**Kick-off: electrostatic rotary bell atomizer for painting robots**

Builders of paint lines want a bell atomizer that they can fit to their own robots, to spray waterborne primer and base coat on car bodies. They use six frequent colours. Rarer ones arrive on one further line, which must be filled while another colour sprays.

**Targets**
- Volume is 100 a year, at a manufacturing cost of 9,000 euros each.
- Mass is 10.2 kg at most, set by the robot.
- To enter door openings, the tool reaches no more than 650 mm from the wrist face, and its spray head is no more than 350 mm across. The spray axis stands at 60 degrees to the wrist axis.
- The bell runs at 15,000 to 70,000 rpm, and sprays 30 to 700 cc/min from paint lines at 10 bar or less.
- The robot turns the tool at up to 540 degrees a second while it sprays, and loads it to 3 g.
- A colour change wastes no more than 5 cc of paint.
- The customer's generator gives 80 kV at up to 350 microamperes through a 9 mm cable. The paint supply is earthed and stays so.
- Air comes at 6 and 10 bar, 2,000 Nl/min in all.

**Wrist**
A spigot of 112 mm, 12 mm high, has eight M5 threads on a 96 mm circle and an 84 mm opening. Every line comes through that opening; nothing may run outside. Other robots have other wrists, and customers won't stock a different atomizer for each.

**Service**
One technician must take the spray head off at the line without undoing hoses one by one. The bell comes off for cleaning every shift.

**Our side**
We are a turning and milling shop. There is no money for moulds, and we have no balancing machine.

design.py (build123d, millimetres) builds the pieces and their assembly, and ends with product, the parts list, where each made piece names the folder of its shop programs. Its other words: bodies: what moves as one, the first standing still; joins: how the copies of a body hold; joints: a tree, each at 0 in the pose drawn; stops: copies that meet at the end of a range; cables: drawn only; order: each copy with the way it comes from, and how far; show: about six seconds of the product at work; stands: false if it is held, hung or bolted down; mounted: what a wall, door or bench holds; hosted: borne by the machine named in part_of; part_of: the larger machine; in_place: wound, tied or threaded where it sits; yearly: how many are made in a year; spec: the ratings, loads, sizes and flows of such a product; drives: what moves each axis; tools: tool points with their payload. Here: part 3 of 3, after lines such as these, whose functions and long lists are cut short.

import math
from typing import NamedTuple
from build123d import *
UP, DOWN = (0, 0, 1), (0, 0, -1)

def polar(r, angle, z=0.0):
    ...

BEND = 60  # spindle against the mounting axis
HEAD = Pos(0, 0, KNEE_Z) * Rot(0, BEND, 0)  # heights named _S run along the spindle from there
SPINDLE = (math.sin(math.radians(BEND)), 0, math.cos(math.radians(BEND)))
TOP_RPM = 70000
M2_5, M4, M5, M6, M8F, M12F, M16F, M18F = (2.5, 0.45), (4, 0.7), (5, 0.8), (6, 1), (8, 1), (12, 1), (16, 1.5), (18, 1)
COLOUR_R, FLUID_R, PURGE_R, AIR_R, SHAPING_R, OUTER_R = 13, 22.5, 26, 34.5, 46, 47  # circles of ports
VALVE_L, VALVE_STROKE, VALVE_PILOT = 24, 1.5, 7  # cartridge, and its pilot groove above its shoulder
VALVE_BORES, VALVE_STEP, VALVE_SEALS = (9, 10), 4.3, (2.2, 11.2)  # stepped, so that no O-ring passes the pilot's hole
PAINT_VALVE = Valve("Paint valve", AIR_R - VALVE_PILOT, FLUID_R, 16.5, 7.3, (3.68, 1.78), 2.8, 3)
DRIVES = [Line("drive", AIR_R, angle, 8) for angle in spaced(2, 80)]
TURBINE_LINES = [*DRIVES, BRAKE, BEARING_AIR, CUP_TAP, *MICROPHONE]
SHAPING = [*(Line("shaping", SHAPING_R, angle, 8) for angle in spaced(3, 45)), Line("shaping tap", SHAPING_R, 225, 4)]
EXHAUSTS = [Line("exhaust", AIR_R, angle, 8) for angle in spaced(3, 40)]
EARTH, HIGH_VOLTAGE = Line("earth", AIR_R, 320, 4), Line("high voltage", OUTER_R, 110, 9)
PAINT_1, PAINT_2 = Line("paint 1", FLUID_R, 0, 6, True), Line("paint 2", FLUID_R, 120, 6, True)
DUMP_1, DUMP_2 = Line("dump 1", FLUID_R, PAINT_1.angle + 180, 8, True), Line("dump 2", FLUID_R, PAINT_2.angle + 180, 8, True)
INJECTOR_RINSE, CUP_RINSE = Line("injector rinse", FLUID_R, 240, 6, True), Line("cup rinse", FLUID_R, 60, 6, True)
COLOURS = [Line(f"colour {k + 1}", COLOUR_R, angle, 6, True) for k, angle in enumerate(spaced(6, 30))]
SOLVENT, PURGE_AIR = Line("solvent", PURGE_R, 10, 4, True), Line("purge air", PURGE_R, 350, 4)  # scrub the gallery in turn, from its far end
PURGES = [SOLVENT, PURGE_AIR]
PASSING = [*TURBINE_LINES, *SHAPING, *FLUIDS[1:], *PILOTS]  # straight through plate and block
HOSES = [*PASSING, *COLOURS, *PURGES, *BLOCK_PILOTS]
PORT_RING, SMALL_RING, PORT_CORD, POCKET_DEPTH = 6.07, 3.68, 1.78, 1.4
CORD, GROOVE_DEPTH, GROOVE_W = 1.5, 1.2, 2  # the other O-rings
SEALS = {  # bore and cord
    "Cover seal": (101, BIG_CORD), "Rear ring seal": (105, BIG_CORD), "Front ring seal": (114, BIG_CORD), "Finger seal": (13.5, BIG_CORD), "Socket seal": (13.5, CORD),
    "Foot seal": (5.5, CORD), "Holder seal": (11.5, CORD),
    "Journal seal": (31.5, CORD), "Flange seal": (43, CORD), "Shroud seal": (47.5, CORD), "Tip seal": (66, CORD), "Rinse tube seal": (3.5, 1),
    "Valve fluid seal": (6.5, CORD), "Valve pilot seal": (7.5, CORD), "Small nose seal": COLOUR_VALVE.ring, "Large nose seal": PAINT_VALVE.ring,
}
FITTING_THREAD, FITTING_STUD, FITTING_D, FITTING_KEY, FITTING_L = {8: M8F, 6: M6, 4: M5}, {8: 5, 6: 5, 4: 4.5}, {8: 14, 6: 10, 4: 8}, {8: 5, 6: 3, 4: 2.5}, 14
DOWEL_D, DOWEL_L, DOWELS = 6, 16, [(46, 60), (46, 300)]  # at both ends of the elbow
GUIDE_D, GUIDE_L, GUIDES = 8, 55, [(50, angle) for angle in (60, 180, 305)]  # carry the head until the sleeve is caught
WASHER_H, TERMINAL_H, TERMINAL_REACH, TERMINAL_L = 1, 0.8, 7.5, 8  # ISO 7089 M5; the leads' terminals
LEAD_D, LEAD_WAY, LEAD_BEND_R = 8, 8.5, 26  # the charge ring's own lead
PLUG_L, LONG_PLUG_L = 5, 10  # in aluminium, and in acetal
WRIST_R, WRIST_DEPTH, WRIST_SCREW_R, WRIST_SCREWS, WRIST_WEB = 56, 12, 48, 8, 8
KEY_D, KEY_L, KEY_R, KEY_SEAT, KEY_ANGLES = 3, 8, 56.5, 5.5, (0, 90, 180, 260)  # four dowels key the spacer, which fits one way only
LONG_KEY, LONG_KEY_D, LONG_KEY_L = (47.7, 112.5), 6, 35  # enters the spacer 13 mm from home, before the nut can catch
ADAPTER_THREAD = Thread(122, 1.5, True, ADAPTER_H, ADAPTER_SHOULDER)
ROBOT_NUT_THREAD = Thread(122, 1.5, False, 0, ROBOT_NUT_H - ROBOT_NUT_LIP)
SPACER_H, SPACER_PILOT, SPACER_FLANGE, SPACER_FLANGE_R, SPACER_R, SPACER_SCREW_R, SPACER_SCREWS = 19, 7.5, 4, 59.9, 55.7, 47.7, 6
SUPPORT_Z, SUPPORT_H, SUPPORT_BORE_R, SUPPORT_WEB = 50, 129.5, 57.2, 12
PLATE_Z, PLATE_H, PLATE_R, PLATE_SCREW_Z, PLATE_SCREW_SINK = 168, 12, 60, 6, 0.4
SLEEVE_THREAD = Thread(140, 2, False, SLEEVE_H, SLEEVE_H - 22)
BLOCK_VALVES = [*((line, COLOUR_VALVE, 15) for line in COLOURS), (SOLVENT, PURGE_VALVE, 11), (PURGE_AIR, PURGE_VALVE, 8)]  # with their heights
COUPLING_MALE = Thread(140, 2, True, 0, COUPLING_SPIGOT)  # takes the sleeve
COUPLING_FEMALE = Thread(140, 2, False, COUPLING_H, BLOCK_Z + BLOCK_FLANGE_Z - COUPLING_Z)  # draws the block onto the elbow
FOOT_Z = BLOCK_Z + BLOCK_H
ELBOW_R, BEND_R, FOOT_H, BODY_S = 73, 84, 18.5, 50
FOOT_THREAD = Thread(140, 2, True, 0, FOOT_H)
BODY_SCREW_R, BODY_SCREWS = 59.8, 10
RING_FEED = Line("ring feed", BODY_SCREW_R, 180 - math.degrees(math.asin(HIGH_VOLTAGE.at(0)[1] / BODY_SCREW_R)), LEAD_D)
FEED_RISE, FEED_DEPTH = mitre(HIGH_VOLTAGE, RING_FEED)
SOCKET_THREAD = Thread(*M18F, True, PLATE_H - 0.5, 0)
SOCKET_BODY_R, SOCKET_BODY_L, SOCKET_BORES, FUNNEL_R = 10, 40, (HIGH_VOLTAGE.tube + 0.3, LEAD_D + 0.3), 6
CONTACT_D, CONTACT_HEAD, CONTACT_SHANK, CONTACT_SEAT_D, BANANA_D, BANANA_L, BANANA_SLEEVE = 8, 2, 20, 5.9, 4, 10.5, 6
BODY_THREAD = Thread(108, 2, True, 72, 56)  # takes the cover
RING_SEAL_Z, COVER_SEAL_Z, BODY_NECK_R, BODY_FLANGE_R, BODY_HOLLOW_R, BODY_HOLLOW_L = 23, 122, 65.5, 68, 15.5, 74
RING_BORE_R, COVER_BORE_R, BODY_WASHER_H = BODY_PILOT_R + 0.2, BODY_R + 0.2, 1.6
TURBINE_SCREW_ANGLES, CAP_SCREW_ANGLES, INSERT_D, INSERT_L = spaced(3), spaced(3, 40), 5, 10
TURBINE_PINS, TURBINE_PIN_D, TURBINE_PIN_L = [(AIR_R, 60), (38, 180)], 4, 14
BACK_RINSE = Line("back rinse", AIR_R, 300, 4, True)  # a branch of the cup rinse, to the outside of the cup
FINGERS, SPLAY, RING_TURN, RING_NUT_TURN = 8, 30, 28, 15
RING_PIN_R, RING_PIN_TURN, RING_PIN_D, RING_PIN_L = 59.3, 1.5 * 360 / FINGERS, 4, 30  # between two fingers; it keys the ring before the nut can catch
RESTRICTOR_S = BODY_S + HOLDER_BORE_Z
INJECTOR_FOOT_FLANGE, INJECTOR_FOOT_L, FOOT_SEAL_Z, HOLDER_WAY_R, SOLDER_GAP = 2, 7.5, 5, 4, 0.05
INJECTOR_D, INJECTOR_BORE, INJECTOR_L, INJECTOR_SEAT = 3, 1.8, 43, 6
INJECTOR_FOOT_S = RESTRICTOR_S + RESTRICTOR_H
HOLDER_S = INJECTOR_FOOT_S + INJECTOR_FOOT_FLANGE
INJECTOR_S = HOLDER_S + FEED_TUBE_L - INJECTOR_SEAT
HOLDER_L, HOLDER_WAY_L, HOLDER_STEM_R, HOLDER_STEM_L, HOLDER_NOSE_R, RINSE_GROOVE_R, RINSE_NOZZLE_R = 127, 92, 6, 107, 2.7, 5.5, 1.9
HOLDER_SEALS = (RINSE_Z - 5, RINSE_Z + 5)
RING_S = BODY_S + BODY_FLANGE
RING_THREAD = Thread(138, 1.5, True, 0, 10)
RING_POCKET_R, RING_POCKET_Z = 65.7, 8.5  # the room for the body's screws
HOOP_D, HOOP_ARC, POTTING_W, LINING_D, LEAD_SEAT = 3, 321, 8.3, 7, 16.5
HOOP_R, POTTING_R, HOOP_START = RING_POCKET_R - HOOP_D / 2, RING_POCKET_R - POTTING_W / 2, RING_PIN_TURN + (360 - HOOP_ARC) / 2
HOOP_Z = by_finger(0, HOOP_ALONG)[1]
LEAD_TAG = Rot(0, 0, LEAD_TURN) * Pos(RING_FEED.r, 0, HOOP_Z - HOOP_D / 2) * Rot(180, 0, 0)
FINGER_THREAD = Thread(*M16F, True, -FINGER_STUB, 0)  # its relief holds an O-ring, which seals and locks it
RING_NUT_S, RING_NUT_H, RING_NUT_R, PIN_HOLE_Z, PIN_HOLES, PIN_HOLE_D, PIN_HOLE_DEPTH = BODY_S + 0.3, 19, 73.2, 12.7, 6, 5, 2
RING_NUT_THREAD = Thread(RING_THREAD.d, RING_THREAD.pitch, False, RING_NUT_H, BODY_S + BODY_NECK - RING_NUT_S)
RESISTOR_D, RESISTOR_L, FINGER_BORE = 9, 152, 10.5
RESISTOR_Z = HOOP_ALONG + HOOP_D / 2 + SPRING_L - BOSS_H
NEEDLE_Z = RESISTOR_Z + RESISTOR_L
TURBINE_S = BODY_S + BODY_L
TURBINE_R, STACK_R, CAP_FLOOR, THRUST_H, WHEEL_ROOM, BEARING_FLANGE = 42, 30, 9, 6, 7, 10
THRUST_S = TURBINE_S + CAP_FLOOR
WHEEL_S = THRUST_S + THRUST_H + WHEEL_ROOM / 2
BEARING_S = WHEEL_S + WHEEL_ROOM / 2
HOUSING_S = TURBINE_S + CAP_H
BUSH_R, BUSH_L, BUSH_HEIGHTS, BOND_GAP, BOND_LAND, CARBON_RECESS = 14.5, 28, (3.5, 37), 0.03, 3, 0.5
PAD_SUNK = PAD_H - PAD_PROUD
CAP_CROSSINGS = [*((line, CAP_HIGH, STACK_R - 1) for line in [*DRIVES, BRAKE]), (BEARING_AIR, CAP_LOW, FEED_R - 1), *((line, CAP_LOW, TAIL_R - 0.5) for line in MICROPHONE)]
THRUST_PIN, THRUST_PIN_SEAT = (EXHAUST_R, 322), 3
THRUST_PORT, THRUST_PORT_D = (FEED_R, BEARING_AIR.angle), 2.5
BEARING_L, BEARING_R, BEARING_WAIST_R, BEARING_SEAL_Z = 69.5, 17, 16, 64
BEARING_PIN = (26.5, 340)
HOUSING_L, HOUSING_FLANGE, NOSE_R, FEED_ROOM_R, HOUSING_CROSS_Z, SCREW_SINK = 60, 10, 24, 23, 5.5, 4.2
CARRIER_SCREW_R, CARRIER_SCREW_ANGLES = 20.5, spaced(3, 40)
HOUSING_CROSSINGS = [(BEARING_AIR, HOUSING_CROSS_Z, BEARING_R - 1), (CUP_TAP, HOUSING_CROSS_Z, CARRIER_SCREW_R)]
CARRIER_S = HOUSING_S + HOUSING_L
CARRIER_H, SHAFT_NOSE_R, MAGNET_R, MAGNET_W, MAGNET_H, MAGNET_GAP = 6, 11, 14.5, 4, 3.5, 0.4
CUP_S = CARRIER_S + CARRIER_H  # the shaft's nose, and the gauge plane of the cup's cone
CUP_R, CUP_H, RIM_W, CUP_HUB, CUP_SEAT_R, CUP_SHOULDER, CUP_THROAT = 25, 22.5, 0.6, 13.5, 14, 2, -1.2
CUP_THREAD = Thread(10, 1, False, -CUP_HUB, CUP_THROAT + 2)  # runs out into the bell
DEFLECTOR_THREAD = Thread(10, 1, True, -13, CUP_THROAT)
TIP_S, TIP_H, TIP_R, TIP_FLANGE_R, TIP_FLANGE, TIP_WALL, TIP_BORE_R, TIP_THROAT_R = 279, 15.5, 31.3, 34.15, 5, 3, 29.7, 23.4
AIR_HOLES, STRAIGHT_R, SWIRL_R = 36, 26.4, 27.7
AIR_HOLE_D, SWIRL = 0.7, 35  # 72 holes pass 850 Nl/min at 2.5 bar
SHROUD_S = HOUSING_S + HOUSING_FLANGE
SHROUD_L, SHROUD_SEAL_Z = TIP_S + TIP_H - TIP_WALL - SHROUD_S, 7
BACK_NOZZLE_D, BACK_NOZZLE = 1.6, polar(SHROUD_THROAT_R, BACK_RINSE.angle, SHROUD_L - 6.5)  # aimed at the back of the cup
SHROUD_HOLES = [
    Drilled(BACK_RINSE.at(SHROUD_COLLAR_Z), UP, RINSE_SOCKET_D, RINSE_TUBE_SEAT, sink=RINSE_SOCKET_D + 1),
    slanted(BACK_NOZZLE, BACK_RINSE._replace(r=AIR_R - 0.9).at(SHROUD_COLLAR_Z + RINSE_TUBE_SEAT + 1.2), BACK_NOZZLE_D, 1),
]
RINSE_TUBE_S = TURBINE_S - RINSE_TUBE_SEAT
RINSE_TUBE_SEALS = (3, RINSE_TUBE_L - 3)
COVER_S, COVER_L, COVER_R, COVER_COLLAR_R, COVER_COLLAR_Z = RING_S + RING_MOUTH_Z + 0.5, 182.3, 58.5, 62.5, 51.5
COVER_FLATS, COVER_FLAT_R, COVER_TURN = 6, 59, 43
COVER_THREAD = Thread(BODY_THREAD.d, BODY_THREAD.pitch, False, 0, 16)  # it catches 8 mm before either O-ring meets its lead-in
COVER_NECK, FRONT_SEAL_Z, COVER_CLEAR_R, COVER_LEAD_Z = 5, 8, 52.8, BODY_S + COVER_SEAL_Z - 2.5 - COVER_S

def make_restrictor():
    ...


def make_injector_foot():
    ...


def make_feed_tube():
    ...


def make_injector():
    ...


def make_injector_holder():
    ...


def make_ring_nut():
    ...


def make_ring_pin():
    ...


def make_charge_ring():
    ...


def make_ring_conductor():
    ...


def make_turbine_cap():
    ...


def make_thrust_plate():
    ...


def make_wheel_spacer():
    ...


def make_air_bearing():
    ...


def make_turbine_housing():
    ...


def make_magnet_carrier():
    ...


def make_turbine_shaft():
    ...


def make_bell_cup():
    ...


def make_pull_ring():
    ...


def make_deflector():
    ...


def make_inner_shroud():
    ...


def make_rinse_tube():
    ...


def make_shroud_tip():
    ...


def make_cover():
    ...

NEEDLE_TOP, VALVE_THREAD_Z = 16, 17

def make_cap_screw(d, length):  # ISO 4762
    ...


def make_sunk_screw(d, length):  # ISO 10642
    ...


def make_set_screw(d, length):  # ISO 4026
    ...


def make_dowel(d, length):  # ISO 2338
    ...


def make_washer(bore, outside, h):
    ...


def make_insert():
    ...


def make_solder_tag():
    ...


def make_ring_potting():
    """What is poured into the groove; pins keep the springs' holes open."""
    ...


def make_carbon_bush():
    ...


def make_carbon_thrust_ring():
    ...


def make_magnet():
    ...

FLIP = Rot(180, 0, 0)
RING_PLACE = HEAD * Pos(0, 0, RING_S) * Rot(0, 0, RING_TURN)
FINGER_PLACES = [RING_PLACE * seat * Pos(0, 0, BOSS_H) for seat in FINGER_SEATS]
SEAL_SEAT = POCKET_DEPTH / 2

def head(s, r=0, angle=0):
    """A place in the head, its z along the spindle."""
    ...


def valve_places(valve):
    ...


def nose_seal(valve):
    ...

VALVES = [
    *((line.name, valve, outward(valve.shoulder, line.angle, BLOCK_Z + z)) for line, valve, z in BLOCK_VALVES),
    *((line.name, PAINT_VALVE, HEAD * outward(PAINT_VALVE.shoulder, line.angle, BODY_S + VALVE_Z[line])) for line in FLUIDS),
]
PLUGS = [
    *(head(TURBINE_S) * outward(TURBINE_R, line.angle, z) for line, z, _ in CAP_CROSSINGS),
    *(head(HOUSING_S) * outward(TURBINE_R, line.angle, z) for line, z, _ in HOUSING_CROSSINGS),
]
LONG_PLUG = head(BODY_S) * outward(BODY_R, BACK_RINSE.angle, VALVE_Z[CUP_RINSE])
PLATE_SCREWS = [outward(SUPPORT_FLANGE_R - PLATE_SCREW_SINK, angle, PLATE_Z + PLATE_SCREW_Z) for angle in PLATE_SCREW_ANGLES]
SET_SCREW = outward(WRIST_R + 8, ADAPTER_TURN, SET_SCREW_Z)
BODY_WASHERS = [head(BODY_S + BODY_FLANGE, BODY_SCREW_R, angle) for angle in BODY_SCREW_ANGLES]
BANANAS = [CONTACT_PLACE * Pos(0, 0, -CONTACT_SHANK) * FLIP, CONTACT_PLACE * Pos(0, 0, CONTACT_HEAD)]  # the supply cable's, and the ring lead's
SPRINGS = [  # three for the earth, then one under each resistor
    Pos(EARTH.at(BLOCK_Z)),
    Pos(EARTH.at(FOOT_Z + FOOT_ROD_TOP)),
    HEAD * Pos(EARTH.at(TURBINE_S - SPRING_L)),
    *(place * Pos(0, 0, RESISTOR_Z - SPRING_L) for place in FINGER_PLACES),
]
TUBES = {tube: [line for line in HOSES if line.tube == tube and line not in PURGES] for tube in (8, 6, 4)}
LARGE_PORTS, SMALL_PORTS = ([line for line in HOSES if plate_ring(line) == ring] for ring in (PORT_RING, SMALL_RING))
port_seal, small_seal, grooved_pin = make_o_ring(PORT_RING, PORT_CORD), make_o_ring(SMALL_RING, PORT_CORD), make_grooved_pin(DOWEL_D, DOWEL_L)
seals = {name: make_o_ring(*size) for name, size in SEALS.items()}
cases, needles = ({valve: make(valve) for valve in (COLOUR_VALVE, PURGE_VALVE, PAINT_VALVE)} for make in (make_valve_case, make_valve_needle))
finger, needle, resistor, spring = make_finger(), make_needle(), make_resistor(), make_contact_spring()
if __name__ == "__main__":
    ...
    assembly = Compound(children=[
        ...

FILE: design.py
        *[place * make_washer(6.4, 11, BODY_WASHER_H) for place in BODY_WASHERS],  # Body washer
        *[place * Pos(0, 0, BODY_WASHER_H) * make_cap_screw(6, 30) for place in BODY_WASHERS],  # Body screw
        *[place * cases[PAINT_VALVE] for place in valve_places(PAINT_VALVE)],  # Paint valve
        *[place * needles[PAINT_VALVE] for place in valve_places(PAINT_VALVE)],  # Paint valve needle
        *[place * Pos(0, 0, VALVE_SEALS[0]) * seals["Valve fluid seal"] for _, _, place in VALVES],  # Valve fluid seal
        *[place * Pos(0, 0, VALVE_SEALS[1]) * seals["Valve pilot seal"] for _, _, place in VALVES],  # Valve pilot seal
        *[place * nose_seal(valve) * seals["Small nose seal"] for _, valve, place in VALVES if valve != PAINT_VALVE],  # Small nose seal
        *[place * nose_seal(PAINT_VALVE) * seals["Large nose seal"] for place in valve_places(PAINT_VALVE)],  # Large nose seal
        *[head(TURBINE_S, AIR_R, angle) * make_insert() for angle in TURBINE_SCREW_ANGLES],  # Turbine insert
        head(BODY_S + RING_SEAL_Z) * seals["Rear ring seal"],  # Rear ring seal-1
        head(BODY_S + COVER_SEAL_Z) * seals["Cover seal"],  # Cover seal-1
        head(RESTRICTOR_S) * make_restrictor(),  # Restrictor-1
        *[head(s) * small_seal for s in (RESTRICTOR_S + SEAL_SEAT, INJECTOR_FOOT_S - SEAL_SEAT)],  # Restrictor seal
        head(INJECTOR_FOOT_S) * make_injector_foot(),  # Injector foot-1
        head(INJECTOR_FOOT_S + FOOT_SEAL_Z) * seals["Foot seal"],  # Foot seal-1
        head(HOLDER_S) * make_feed_tube(),  # Feed tube-1
        head(INJECTOR_S) * make_injector(),  # Injector-1
        head(HOLDER_S) * Rot(0, 0, CUP_RINSE.angle) * make_injector_holder(),  # Injector holder-1
        *[head(HOLDER_S + z) * seals["Holder seal"] for z in HOLDER_SEALS],  # Holder seal
        head(RING_NUT_S) * Rot(0, 0, RING_NUT_TURN) * make_ring_nut(),  # Ring nut-1
        head(BODY_S, RING_PIN_R, RING_TURN + RING_PIN_TURN) * make_ring_pin(),  # Ring pin-1
        RING_PLACE * make_charge_ring(),  # Charge ring-1
        RING_PLACE * Pos(0, 0, HOOP_Z) * Rot(0, 0, HOOP_START) * make_ring_conductor(),  # Ring conductor-1
        RING_PLACE * LEAD_TAG * make_solder_tag(),  # Solder tag-1
        RING_PLACE * make_ring_potting(),  # Ring potting-1
        *[place * finger for place in FINGER_PLACES],  # Finger
        *[place * Pos(0, 0, FINGER_THREAD.end / 2) * seals["Finger seal"] for place in FINGER_PLACES],  # Finger seal
        *[place * Pos(0, 0, RESISTOR_Z) * resistor for place in FINGER_PLACES],  # Resistor
        *[place * Pos(0, 0, NEEDLE_Z) * needle for place in FINGER_PLACES],  # Needle
        *[HEAD * Pos(line.at(TURBINE_S - SEAL_SEAT)) * port_seal for line in TURBINE_LINES],  # Turbine seal
        *[head(TURBINE_S - TURBINE_PIN_L / 2, *pin) * make_dowel(TURBINE_PIN_D, TURBINE_PIN_L) for pin in TURBINE_PINS],  # Turbine dowel
        head(TURBINE_S) * make_turbine_cap(),  # Turbine cap-1
        *[place * make_set_screw(5, PLUG_L) for place in PLUGS],  # Plug
        LONG_PLUG * make_set_screw(5, LONG_PLUG_L),  # Long plug-1
        head(THRUST_S + SEAL_SEAT, *THRUST_PORT) * small_seal,  # Thrust port seal-1
        head(THRUST_S - THRUST_PIN_SEAT, *THRUST_PIN) * make_dowel(KEY_D, KEY_L),  # Small dowel-1
        head(THRUST_S) * make_thrust_plate(),  # Thrust plate-1
        head(THRUST_S + THRUST_H) * make_wheel_spacer(),  # Wheel spacer-1
        head(WHEEL_S) * make_turbine_shaft(),  # Turbine shaft-1
        head(BEARING_S) * make_air_bearing(),  # Air bearing-1
        *[head(BEARING_S + z) * make_carbon_bush() for z in BUSH_HEIGHTS],  # Carbon bush
        *[place * make_carbon_thrust_ring() for place in (head(THRUST_S + THRUST_H - PAD_SUNK), head(BEARING_S + PAD_SUNK) * FLIP)],  # Carbon thrust ring
        head(BEARING_S + BEARING_SEAL_Z) * seals["Journal seal"],  # Journal seal-1
        head(HOUSING_S + GROOVE_DEPTH / 2) * seals["Flange seal"],  # Flange seal-1
        *[HEAD * Pos(line.at(HOUSING_S + SEAL_SEAT)) * small_seal for line, _, _ in HOUSING_CROSSINGS],  # Housing seal
        head(HOUSING_S - KEY_L / 2, *BEARING_PIN) * make_dowel(KEY_D, KEY_L),  # Small dowel-2
        head(HOUSING_S) * make_turbine_housing(),  # Turbine housing-1
        *[head(SHROUD_S - SCREW_SINK, AIR_R, angle) * make_cap_screw(4, 16) for angle in CAP_SCREW_ANGLES],  # Cap screw
        *[head(SHROUD_S - SCREW_SINK, AIR_R, angle) * make_cap_screw(4, 50) for angle in TURBINE_SCREW_ANGLES],  # Turbine screw
        head(CARRIER_S) * make_magnet_carrier(),  # Magnet carrier-1
        head(CUP_S - MAGNET_H) * make_magnet(),  # Magnet-1
        *[head(CUP_S - 0.1, CARRIER_SCREW_R, angle) * make_sunk_screw(2.5, 12) for angle in CARRIER_SCREW_ANGLES],  # Carrier screw
        HEAD * Pos(BACK_RINSE.at(RINSE_TUBE_S)) * make_rinse_tube(),  # Rinse tube-1
        *[HEAD * Pos(BACK_RINSE.at(RINSE_TUBE_S + z)) * seals["Rinse tube seal"] for z in RINSE_TUBE_SEALS],  # Rinse tube seal
        head(SHROUD_S) * make_inner_shroud(),  # Inner shroud-1
        *[head(SHROUD_S + z) * seals["Shroud seal"] for z in (SHROUD_SEAL_Z, SHROUD_L - GROOVE_DEPTH / 2)],  # Shroud seal
        head(TIP_S) * make_shroud_tip(),  # Shroud tip-1
        head(TIP_S + TIP_FLANGE / 2) * seals["Tip seal"],  # Tip seal-1
        head(COVER_S) * Rot(0, 0, COVER_TURN) * make_cover(),  # Cover-1
        head(COVER_S + FRONT_SEAL_Z) * seals["Front ring seal"],  # Front ring seal-1
        head(CUP_S) * make_bell_cup(),  # Bell cup-1
        head(CUP_S) * make_pull_ring(),  # Pull ring-1
        head(CUP_S) * make_deflector(),  # Deflector-1
    ])


# ================================================================ Product
def made(name, material, finish, *threads):
    piece = {"folder": name.lower().replace(" ", "_"), "material": material, "finish": finish}
    return {name: piece | ({"threads": [thread.listed() for thread in threads]} if threads else {})}


def stud(thread, start, end):
    return [{"male": True, "d": thread[0], "pitch": thread[1], "from": [0, 0, start], "to": [0, 0, end]}]


def fitting(name, tube, grams):
    return {"bought": name, "material": "stainless steel 316", "finish": "stainless steel", "grams": grams, "threads": stud(FITTING_THREAD[tube], 0, -FITTING_STUD[tube])}


def cartridge(name, bought, needle_grams):
    common = {"bought": bought, "material": "stainless steel 316", "finish": "stainless steel"}
    return {name: common | {"grams": 12, "threads": stud(M12F, VALVE_L, VALVE_THREAD_Z)}, f"{name} needle": common | {"grams": needle_grams}}


def carbon(bought, grams):
    return {"bought": bought, "material": "porous carbon graphite", "finish": "dark grey paint", "grams": grams}


def o_ring(bore, cord):
    return {"bought": f"ORING {bore}x{cord}", "material": "rubber FKM", "finish": "black rubber"}


def copies(name, count):
    return [f"{name}-{k + 1}" for k in range(count)]


def point(place, z=0):
    return [round(v, 3) for v in (place * Pos(0, 0, z)).position]


def way(place, sign=1):
    return [round(sign * v, 6) for v in place.z_axis.direction]


def put(names, place, travel, sign=1):
    """A step of assembly, along the z of a place."""
    return {"put": [names] if isinstance(names, str) else names, "from": way(place, sign), "travel": travel}


def group(name, first, *steps):
    return {"group": name, "steps": [{"put": [first] if isinstance(first, str) else first}, *steps]}


def hose(line, d, finish, top, gather=0.75, between=(SUPPORT_Z + 22, PLATE_Z - 28)):
    """From the wrist, gathered through the hose way, up to the plate."""
    gathered = line._replace(r=gather * line.r)
    points = [gathered.at(WRIST_DEPTH), gathered.at(between[0]), line.at(between[1]), line.at(top)]
    return {"d": d, "finish": finish, "through": [["frame", list(p), list(UP)] for p in points]}


def ring_lead():
    """One length, from its plug in the socket round the elbow's mitre to its tag in the charge ring."""
    tangent = LEAD_BEND_R * math.tan(math.radians(BEND / 2))
    below = [point(BANANAS[1], BANANA_SLEEVE), HIGH_VOLTAGE.at(FOOT_Z + FEED_RISE - tangent)]
    above = [point(HEAD * Pos(RING_FEED.at(s))) for s in (BODY_S - FEED_DEPTH + tangent, RING_S + RING_POCKET_Z + LEAD_SEAT)]
    return {"d": LEAD_D, "finish": "red rubber", "through": [*(["frame", list(p), list(UP)] for p in below), *(["frame", p, list(SPINDLE)] for p in above)]}


def unit(k):
    """The case and the needle of the valve at that place in VALVES."""
    valve = VALVES[k][1]
    number = [kind for _, kind, _ in VALVES[:k + 1]].count(valve)
    return [f"{valve.name}-{number}", f"{valve.name} needle-{number}"]


def valve_steps(k):
    """A cartridge gets its O-rings over its nose, and is screwed in."""
    name, _, place = VALVES[k]
    nose = f"Small nose seal-{k + 1}" if k < len(BLOCK_VALVES) else f"Large nose seal-{k + 1 - len(BLOCK_VALVES)}"
    rings = [put(ring, place, 48, -1) for ring in (f"Valve pilot seal-{k + 1}", f"Valve fluid seal-{k + 1}", nose)]
    return [group(f"{name} valve", unit(k), *rings), put(f"@{name} valve", place, 65)]


BASE = Pos()
ACETAL, ALUMINIUM, STAINLESS = "acetal (POM)", "aluminium 6061-T6", "stainless steel 303"
BLACK, WHITE, STEEL = "#2b2c31 plastic", "#f1f1f3 plastic", "stainless steel"
UNITS = [(name, *unit(k), place) for k, (name, _, place) in enumerate(VALVES)]
PLUG_STEPS = [put(name, place, 8) for name, place in zip(copies("Plug", len(PLUGS)), PLUGS)]
PRESSED = [
    ("Key dowel", len(KEY_ANGLES), "Robot adapter-1"), ("Long key", 1, "Robot adapter-1"), ("Plate dowel", len(GUIDES), "Disconnect plate-1"), ("Block pin", 2, "Colour block-1"),
    ("Elbow pin", 2, "Elbow-1"), ("Ring pin", 1, "Valve body-1"), ("Turbine insert", 3, "Valve body-1"), ("Turbine dowel", 2, "Turbine cap-1"),
    ("Contact", 1, "High voltage socket-1"), ("Banana plug", 2, "Contact-1"), ("Foot earth rod", 1, "Elbow-1"), ("Head earth rod", 1, "Elbow-1"),
]
PIPS = ["Foot earth rod-1", "Foot earth rod-1", "Head earth rod-1", *copies("Resistor", FINGERS)]
PORTS = len(PASSING) + 1
SPRAY = point(head(INJECTOR_S + INJECTOR_L - 2))


def flow(of, bar, line, out, bore, *valves):
    """From a line's fitting to `out`, through the valves named."""
    states = {"open": dict.fromkeys(valves, VALVE_STROKE), "shut": dict.fromkeys(valves, 0)} if valves else {}
    return {"of": of, "bar": bar, "in": list(line.at(PLATE_Z + 2)), "out": list(out), "bore": bore} | states


def show(*states):
    moves, elapsed = [], 0
    for opened, seconds in states:
        elapsed += seconds
        needles = {name: VALVE_STROKE * (name in opened) for name, _, _ in VALVES}
        moves.append({"move": needles | {"spindle": round(3 * 360 * elapsed)}, "seconds": seconds, "steady": True})
    return moves


product = {
    "name": "Robot-mounted rotary bell atomizer with external charge and a six-colour block",
    "yearly": 100,
    "part_of": "painting robot",
    "stands": False,
    "mounted": ["Robot adapter-1"],
    "pieces": {
        **made("Robot adapter", ALUMINIUM, "#2b2c31 anodised", ADAPTER_THREAD),
        **made("Robot nut", ACETAL, BLACK, ROBOT_NUT_THREAD),
        **made("Spacer", ACETAL, BLACK),
        **made("Rear support", ACETAL, BLACK),
        **made("Sleeve", ACETAL, BLACK, SLEEVE_THREAD),
        **made("Disconnect plate", "titanium grade 5", STEEL),  # wetted by twelve fluid lines; left bare, it looks like steel
        **made("High voltage socket", "HDPE", WHITE, SOCKET_THREAD),
        **made("Contact", "brass C360", "brass"),
        **made("Contact spring", "stainless steel 304", STEEL),
        **made("Foot earth rod", "brass C360", "brass"),
        **made("Head earth rod", "brass C360", "brass"),
        **made("Colour block", ACETAL, WHITE),
        **made("Coupling nut", ACETAL, WHITE, COUPLING_MALE, COUPLING_FEMALE),
        **made("Elbow", ACETAL, BLACK, FOOT_THREAD),

        **made("Valve body", ACETAL, BLACK, BODY_THREAD),
        **made("Restrictor", ACETAL, WHITE),
        **made("Injector foot", "stainless steel 316", STEEL),
        **made("Feed tube", "stainless steel 316", STEEL),
        **made("Injector", "stainless steel 316", STEEL),
        **made("Injector holder", STAINLESS, STEEL),
        **made("Ring nut", ACETAL, WHITE, RING_NUT_THREAD),
        **made("Charge ring", "HDPE", WHITE, RING_THREAD),
        **made("Ring conductor", "brass C260", "brass"),
        **made("Ring pin", ACETAL, WHITE),
        **made("Finger", ACETAL, WHITE, FINGER_THREAD),
        **made("Needle", STAINLESS, STEEL),
        **made("Turbine cap", ALUMINIUM, "anodised aluminium"),
        **made("Thrust plate", ALUMINIUM, "aluminium"),
        **made("Wheel spacer", ALUMINIUM, "aluminium"),
        **made("Turbine shaft", "stainless steel 420", STEEL),
        **made("Air bearing", ALUMINIUM, "aluminium"),
        **made("Turbine housing", ALUMINIUM, "anodised aluminium"),
        **made("Magnet carrier", "stainless steel 430", STEEL),
        **made("Rinse tube", "stainless steel 316", STEEL),
        **made("Inner shroud", ALUMINIUM, "anodised aluminium"),
        **made("Shroud tip", STAINLESS, STEEL),
        **made("Cover", ACETAL, WHITE, COVER_THREAD),
        # The rim bears 95 MPa at top speed and 220 if the turbine runs away, against a yield of 500
        **made("Bell cup", "aluminium 7075-T6", "anodised aluminium", CUP_THREAD),
        **made("Pull ring", "stainless steel 420", STEEL),
        **made("Deflector", STAINLESS, STEEL, DEFLECTOR_THREAD),
        **cartridge("Colour valve", "needle valve cartridge M12x1 with its own seat and spring-return air cylinder, normally closed, long nose, 10 bar", 0.6),
        **cartridge("Purge valve", "needle valve cartridge M12x1 with its own seat and spring-return air cylinder, normally closed, short nose, 10 bar", 0.45),
        **cartridge("Paint valve", "needle valve cartridge M12x1 with its own seat and spring-return air cylinder, normally closed, wide nose, 10 bar", 1.2),
        "Large fitting": fitting("hexagon-socket push-in fitting M8x1 for 8 mm tube", 8, 10),
        "Medium fitting": fitting("hexagon-socket push-in fitting M6 for 6 mm tube", 6, 5),
        "Small fitting": fitting("hexagon-socket push-in fitting M5 for 4 mm tube", 4, 3),
        "Flush fitting": fitting("non-return push-in fitting M5 for 4 mm tube", 4, 4),
        "Cable gland": {"bought": "GLAND M16", "finish": "grey plastic"},
        "Banana plug": {"bought": "4 mm banana plug with solder cup", "material": "brass", "finish": "nickel", "grams": 2},
        "Solder tag": {"bought": "solder tag, bent 90 degrees", "material": "copper", "finish": "tin", "grams": 0.5},
        "Ring potting": {"bought": "two-part epoxy potting compound, 20 kV/mm", "material": "epoxy resin", "finish": "beige plastic", "grams": 90},
        "Carbon bush": carbon("porous carbon air bearing bush 25 x 29 x 28", 7),
        "Carbon thrust ring": carbon("porous carbon air bearing thrust ring 27 x 42 x 3", 4),
        "Resistor": {"bought": f"thick-film high-voltage resistor 100 Mohm 15 W, {RESISTOR_D} x {RESISTOR_L}, with a pin on one cap", "material": "ceramic", "finish": "dark red paint", "grams": 25},
        "Magnet": {"bought": "NdFeB N42 ring magnet 33 x 25 x 3.5", "finish": "nickel", "grams": 9.5},
        "Earth terminal": {"bought": "ring terminal M4 for 2.5 mm2, bent 90 degrees", "material": "copper", "finish": "tin", "grams": 1},
        # Screws in metal go in with thread locker, plugs and fittings with thread sealant
        "Wrist screw": {"bought": "ISO4762 M5x16", "finish": STEEL, "hosted": True},
        "Spacer screw": {"bought": "ISO4762 M5x30", "finish": STEEL},
        "Spacer washer": {"bought": "ISO7089 M5", "finish": STEEL},
        # Insulating, behind the charge ring. Each is tightened to 1 N m, or 830 N; seals, pressure and 3 g ask 270
        "Body screw": {"bought": "ISO4762 M6x30", "material": "PPS-GF40", "finish": "beige plastic", "grams": 2},
        "Body washer": {"bought": "insulating washer 6.4 x 11 x 1.6", "material": "PPS-GF40", "finish": "beige plastic", "grams": 0.2},
        "Turbine insert": {"bought": f"INSERT M4x{INSERT_L}", "finish": "brass"},
        "Earth screw": {"bought": "ISO4762 M4x6", "finish": STEEL},
        "Cap screw": {"bought": "ISO4762 M4x16", "finish": STEEL},
        "Turbine screw": {"bought": "ISO4762 M4x50", "finish": STEEL},
        "Plate screw": {"bought": "ISO10642 M4x16", "finish": STEEL},
        "Carrier screw": {"bought": "ISO10642 M2.5x12", "finish": STEEL},
        "Set screw": {"bought": "ISO4026 M5x8", "finish": STEEL},
        "Plug": {"bought": f"ISO4026 M5x{PLUG_L}", "finish": STEEL},
        "Long plug": {"bought": f"ISO4026 M5x{LONG_PLUG_L}", "finish": STEEL},
        **dict.fromkeys(["Block pin", "Elbow pin"], {"bought": f"grooved pin ISO 8745 {DOWEL_D} x {DOWEL_L}", "material": STAINLESS, "finish": STEEL, "grams": 3.5}),
        "Long key": {"bought": f"ISO2338 {LONG_KEY_D}x{LONG_KEY_L}", "finish": STEEL},
        **dict.fromkeys(["Key dowel", "Small dowel"], {"bought": f"ISO2338 {KEY_D}x{KEY_L}", "finish": STEEL}),
        "Plate dowel": {"bought": f"ISO2338 {GUIDE_D}x{GUIDE_L}", "finish": STEEL},
        "Turbine dowel": {"bought": f"ISO2338 {TURBINE_PIN_D}x{TURBINE_PIN_L}", "finish": STEEL},
        **dict.fromkeys(["Plate seal", "Block seal", "Body seal", "Turbine seal"], o_ring(PORT_RING, PORT_CORD)),
        **dict.fromkeys(["Pilot seal", "Housing seal", "Restrictor seal", "Thrust port seal"], o_ring(SMALL_RING, PORT_CORD)),
        **{name: o_ring(*size) for name, size in SEALS.items()},
    },
    "bodies": {
        "frame": ["Robot adapter-1"],
        "rotor": ["Turbine shaft-1", "Bell cup-1", "Pull ring-1", "Deflector-1"],
        **{f"{name} needle": [needle] for name, _, needle, _ in UNITS},
    },
    "joins": [
        # The magnet stands still in its carrier, and pulls the cup's ring across a gap; the cone then drives the cup by friction
        ["Bell cup-1", "Turbine shaft-1", "magnet"],
        ["Pull ring-1", "Bell cup-1", "press"],
        ["Magnet-1", "Magnet carrier-1", "glue"],
        ["Feed tube-1", "Injector foot-1", "solder"],
        ["Injector-1", "Feed tube-1", "solder"],
        ["Solder tag-1", "Ring conductor-1", "solder"],
        ["Carbon thrust ring-1", "Thrust plate-1", "glue"],
        *([name, "Air bearing-1", "glue"] for name in [*copies("Carbon bush", 2), "Carbon thrust ring-2"]),
        *([name, seat, "press"] for kind, count, seat in PRESSED for name in copies(kind, count)),
        *([spring, holder, "press"] for spring, holder in zip(copies("Contact spring", len(SPRINGS)), PIPS)),
        ["Small dowel-1", "Turbine cap-1", "press"],
        ["Small dowel-2", "Turbine housing-1", "press"],
    ],
    "joints": [
        {"name": "spindle", "type": "hinge", "on": "frame", "moves": "rotor", "at": point(head(WHEEL_S)), "axis": list(SPINDLE)},
        *({"name": name, "type": "slide", "on": "frame", "moves": f"{name} needle", "at": point(place), "axis": way(place), "range": [0, VALVE_STROKE]} for name, _, place in VALVES),
    ],
    "stops": [{"joint": name, "at": at, "between": [needle, case]} for name, case, needle, _ in UNITS for at in (0, VALVE_STROKE)],
    # Turbine: two 2.5 mm nozzles pass 700 Nl/min at 6 bar; 700 cc/min of paint leaving the rim at 70,000 rpm takes 0.064 N m.
    # Its brake is a third nozzle that blows against the wheel: it slows the rotor and doesn't hold it
    # Valves: an 8 mm piston at 8 to 10 bar, less the 15 N of the spring that shuts it.
    "drives": [
        {"joint": "spindle", "by": ["Air bearing-1", "Turbine shaft-1"], "rated": 0.09, "peak": 0.2, "speed": 6 * TOP_RPM, "brake": True},
        *({"joint": name, "by": [case, needle], "rated": 25, "peak": 35, "speed": 100} for name, case, needle, _ in UNITS),
    ],
    "tools": [{"on": "Bell cup-1", "at": point(head(CUP_S + CUP_H)), "payload_kg": 0}],
    # Supplies, all from the robot's cabinet through the hollow wrist; the tool holds no board.
    #   High voltage, 80 kV at 350 uA: 100 kV cable, gland, plug, contact, plug, the ring's 100 kV lead, hoop, eight springs, resistors and needles; it returns through the air to the work.
    #   Earth: lead, terminal, plate with its fittings, three springs and two rods, turbine cap, and from there injector, housing and shrouds. Faces that pass it on aren't anodised.
    #   Bearing air, 5.5 to 7 bar at 125 Nl/min; drive air, two hoses, to 700 Nl/min; brake air; shaping air, three hoses, to 850 Nl/min.
    #   Pilot air, 8 to 10 bar: one hose to each of the fourteen valves. Solvent and purge air, 6 to 8 bar, scrub the gallery to dump 1 between colours.
    #   Sensing by air: microphone in and out (speed), cup tap (cup in place), shaping tap (shroud tight).
    #   The stop circuit in the cabinet cuts voltage, pilots and drive air, and leaves the bearing air on.
    "cables": [
        *(hose(line, line.tube, "white plastic" if line.fluid else "blue plastic", PLATE_Z - 4) for line in HOSES),
        hose(HIGH_VOLTAGE, HIGH_VOLTAGE.tube, "red rubber", point(BANANAS[0], BANANA_SLEEVE)[2], 0.78, (SUPPORT_Z + 8, PLATE_Z - SOCKET_BODY_L - 25)),
        hose(EARTH._replace(r=EARTH.r + TERMINAL_REACH), 2.4, "green rubber", PLATE_Z - 3),
        ring_lead(),
    ],
    "order": [
        {"put": ["Robot adapter-1"]},
        put([*copies("Wrist screw", WRIST_SCREWS), *copies("Key dowel", len(KEY_ANGLES)), "Long key-1"], BASE, 40),
        put("Set screw-1", SET_SCREW, 15),
        group(
            "socket", "High voltage socket-1", put("Contact-1", BASE, 70), put("Socket seal-1", BASE, 12), put("Cable gland-1", BASE, 15, -1), put("Banana plug-1", BASE, 170, -1),
            put("Banana plug-2", BASE, 65),  # it comes on the end of the ring's lead, which is fed down its way as the ring goes on
        ),
        group(
            "plate", "Disconnect plate-1",
            put(copies("Plate dowel", len(GUIDES)), BASE, 15),
            put([*copies("Large fitting", len(TUBES[8])), *copies("Medium fitting", len(TUBES[6])), *copies("Small fitting", len(TUBES[4])), *copies("Flush fitting", len(PURGES))], BASE, 20, -1),
            put("Earth terminal-1", BASE, 25, -1),
            put("Earth screw-1", BASE, 32, -1),
            put([*copies("Plate seal", len(LARGE_PORTS)), *copies("Pilot seal", len(SMALL_PORTS))], BASE, 50),
            put("@socket", BASE, 175, -1),
        ),
        group(
            "rear", "Rear support-1",
            put("Robot nut-1", BASE, 20, -1),
            put("Spacer-1", BASE, 30, -1),
            put(copies("Spacer washer", SPACER_SCREWS), BASE, 10, -1),
            put(copies("Spacer screw", SPACER_SCREWS), BASE, 40, -1),
            {"put": ["@plate"], "path": [[0, 0, PLATE_H + 1], list(polar(-2, HIGH_VOLTAGE.angle)), [0, 0, 70]]},  # the gland is led past the plate's seat
            *(put(name, place, 20) for name, place in zip(copies("Plate screw", 3), PLATE_SCREWS)),
            put("Sleeve-1", BASE, 200, -1),
        ),
        put("@rear", BASE, 25),
        group(
            "block", "Colour block-1", *(step for k in range(len(BLOCK_VALVES)) for step in valve_steps(k)),
            put([*copies("Block pin", 2), *copies("Block seal", PORTS)], BASE, 15),
        ),
        group(
            "body", "Valve body-1", *(step for k in range(len(BLOCK_VALVES), len(VALVES)) for step in valve_steps(k)), put("Long plug-1", LONG_PLUG, LONG_PLUG_L + 3),
            put(["Ring pin-1", *copies("Turbine insert", 3)], HEAD, 135),
            put("Rear ring seal-1", HEAD, 110),
            put("Cover seal-1", HEAD, 15),
            put(copies("Body seal", PORTS), HEAD, 10, -1),
            put("Ring nut-1", HEAD, 25, -1),
        ),
        group("head rod", "Head earth rod-1", put("Contact spring-3", HEAD, 12)),
        group("foot rod", "Foot earth rod-1", put("Contact spring-1", BASE, 12, -1), put("Contact spring-2", BASE, 12)),
        group(
            "elbow", "Elbow-1",
            put("@head rod", HEAD, 45),
            put("@foot rod", BASE, 55, -1),
            put(copies("Elbow pin", 2), HEAD, 15),
            put("@block", BASE, 70, -1),
            put("Coupling nut-1", BASE, 90, -1),
            put("@body", HEAD, 140),
            put(copies("Body washer", BODY_SCREWS), HEAD, 125),
            put(copies("Body screw", BODY_SCREWS), HEAD, 150),
        ),
        put("@elbow", BASE, 150),
        group("restrictor", "Restrictor-1", put("Restrictor seal-1", HEAD, 5, -1), put("Restrictor seal-2", HEAD, 5)),
        put("@restrictor", HEAD, 40),
        group("injector", "Injector foot-1", put("Feed tube-1", HEAD, 12), put("Injector-1", HEAD, 12), put("Foot seal-1", HEAD, 130)),
        group("holder", "Injector holder-1", put("Holder seal-2", HEAD, 25, -1), put("Holder seal-1", HEAD, 10, -1), put("@injector", HEAD, 140, -1)),
        put("@holder", HEAD, 40),
        put(copies("Turbine seal", len(TURBINE_LINES)), HEAD, 20),
        group("thrust plate", "Thrust plate-1", put("Carbon thrust ring-1", HEAD, 8), put("Thrust port seal-1", HEAD, 5, -1)),
        group("bearing", "Air bearing-1", put("Carbon bush-1", HEAD, 35, -1), put("Carbon bush-2", HEAD, 35), put("Carbon thrust ring-2", HEAD, 8, -1)),
        group("carrier", "Magnet carrier-1", put("Magnet-1", HEAD, 8)),
        group("housing", "Turbine housing-1", *PLUG_STEPS[len(CAP_CROSSINGS):], put(["Small dowel-2", "Flange seal-1", *copies("Housing seal", 2)], HEAD, 10, -1)),
        group(
            "turbine", "Turbine cap-1", *PLUG_STEPS[:len(CAP_CROSSINGS)],
            put(copies("Turbine dowel", 2), HEAD, 12, -1),
            put("Small dowel-1", HEAD, 30),
            put("@thrust plate", HEAD, 30),
            put("Wheel spacer-1", HEAD, 25),
            put("Turbine shaft-1", HEAD, 35),
            put("@bearing", HEAD, 85),
            put("Journal seal-1", HEAD, 20),
            put("@housing", HEAD, 80),
            put(copies("Cap screw", 3), HEAD, 80),
            put("@carrier", HEAD, 12),
            put(copies("Carrier screw", 3), HEAD, 18),
        ),
        put("@turbine", HEAD, 115),
        put(copies("Turbine screw", 3), HEAD, 120),
        *(
            group(
                f"finger {k}", f"Finger-{k}",
                put(f"Needle-{k}", place, 165, -1), put(f"Resistor-{k}", place, 160, -1), put(f"Contact spring-{k + 3}", place, 12, -1), put(f"Finger seal-{k}", place, 45, -1),
            )
            for k, place in enumerate(FINGER_PLACES, 1)
        ),
        group("hoop", "Ring conductor-1", put("Solder tag-1", HEAD, 12, -1)),
        group(
            "ring", "Charge ring-1",
            put("@hoop", HEAD, 45, -1),
            {"put": ["Ring potting-1"], "in_place": "poured"},
            *(put(f"@finger {k}", place, 45) for k, place in enumerate(FINGER_PLACES, 1)),
        ),
        put("@ring", HEAD, 225),
        group("rinse tube", "Rinse tube-1", put("Rinse tube seal-1", HEAD, 8, -1), put("Rinse tube seal-2", HEAD, 8)),
        put("@rinse tube", HEAD, 110),
        group("shroud", "Inner shroud-1", put("Shroud seal-1", HEAD, 12, -1), put("Shroud seal-2", HEAD, 5)),
        put("@shroud", HEAD, 65),
        group("tip", "Shroud tip-1", put("Tip seal-1", HEAD, 8, -1)),
        group("cover", "Cover-1", put("@tip", HEAD, 195, -1), put("Front ring seal-1", HEAD, 12, -1)),
        put("@cover", HEAD, 195),
        group("cup", "Bell cup-1", put("Pull ring-1", HEAD, 25, -1), put("Deflector-1", HEAD, 40)),
        put("@cup", HEAD, 40),
    ],
    "show": show(
        ([], 0.4),
        *(state for line in COLOURS for state in (([line.name, "dump 1"], 0.15), ([line.name, "paint 1"], 0.35), (["solvent", "dump 1"], 0.15), (["purge air", "dump 1"], 0.15))),
        (["injector rinse"], 0.3),
        (["paint 2"], 0.4),
        (["dump 2"], 0.2),
        (["cup rinse"], 0.3),
        ([], 0.2),
    ),
    "spec": {
        "grams": 10200,
        "mates": [["Robot adapter-1", f"PCD {2 * WRIST_SCREW_R}"]],
        "loads": [{"in": "Colour block-1", "bar": 10}, {"in": "Valve body-1", "bar": 10}, {"in": "Turbine cap-1", "bar": 7}],
        "flows": [
            flow("waterborne paint", 10, COLOURS[0], SPRAY, 1, "colour 1", "paint 1"),
            flow("waterborne paint", 10, PAINT_2, SPRAY, 1, "paint 2"),
            flow("waterborne paint", 10, PAINT_2, DUMP_2.at(PLATE_Z + 2), 1, "dump 2"),
            flow("water", 8, SOLVENT, DUMP_1.at(PLATE_Z + 2), 1, "solvent", "dump 1"),
            flow("air", 6, PURGE_AIR, DUMP_1.at(PLATE_Z + 2), 1, "purge air", "dump 1"),
            flow("water", 8, INJECTOR_RINSE, SPRAY, 1, "injector rinse"),
            flow("water", 8, CUP_RINSE, point(head(HOLDER_S + HOLDER_WAY_L - 5, HOLDER_WAY_R - 1)), 1, "cup rinse"),
            flow("water", 8, CUP_RINSE, point(head(SHROUD_S) * Pos(Vector(BACK_NOZZLE) + Vector(SHROUD_HOLES[1].along) * 3)), 1, "cup rinse"),
            flow("air", 6, DRIVES[0], EXHAUSTS[0].at(PLATE_Z + 2), 1.5),
            flow("air", 3, SHAPING[0], point(head(TIP_S + TIP_H - TIP_WALL - 1.5, SWIRL_R)), AIR_HOLE_D),
        ],
    },
}
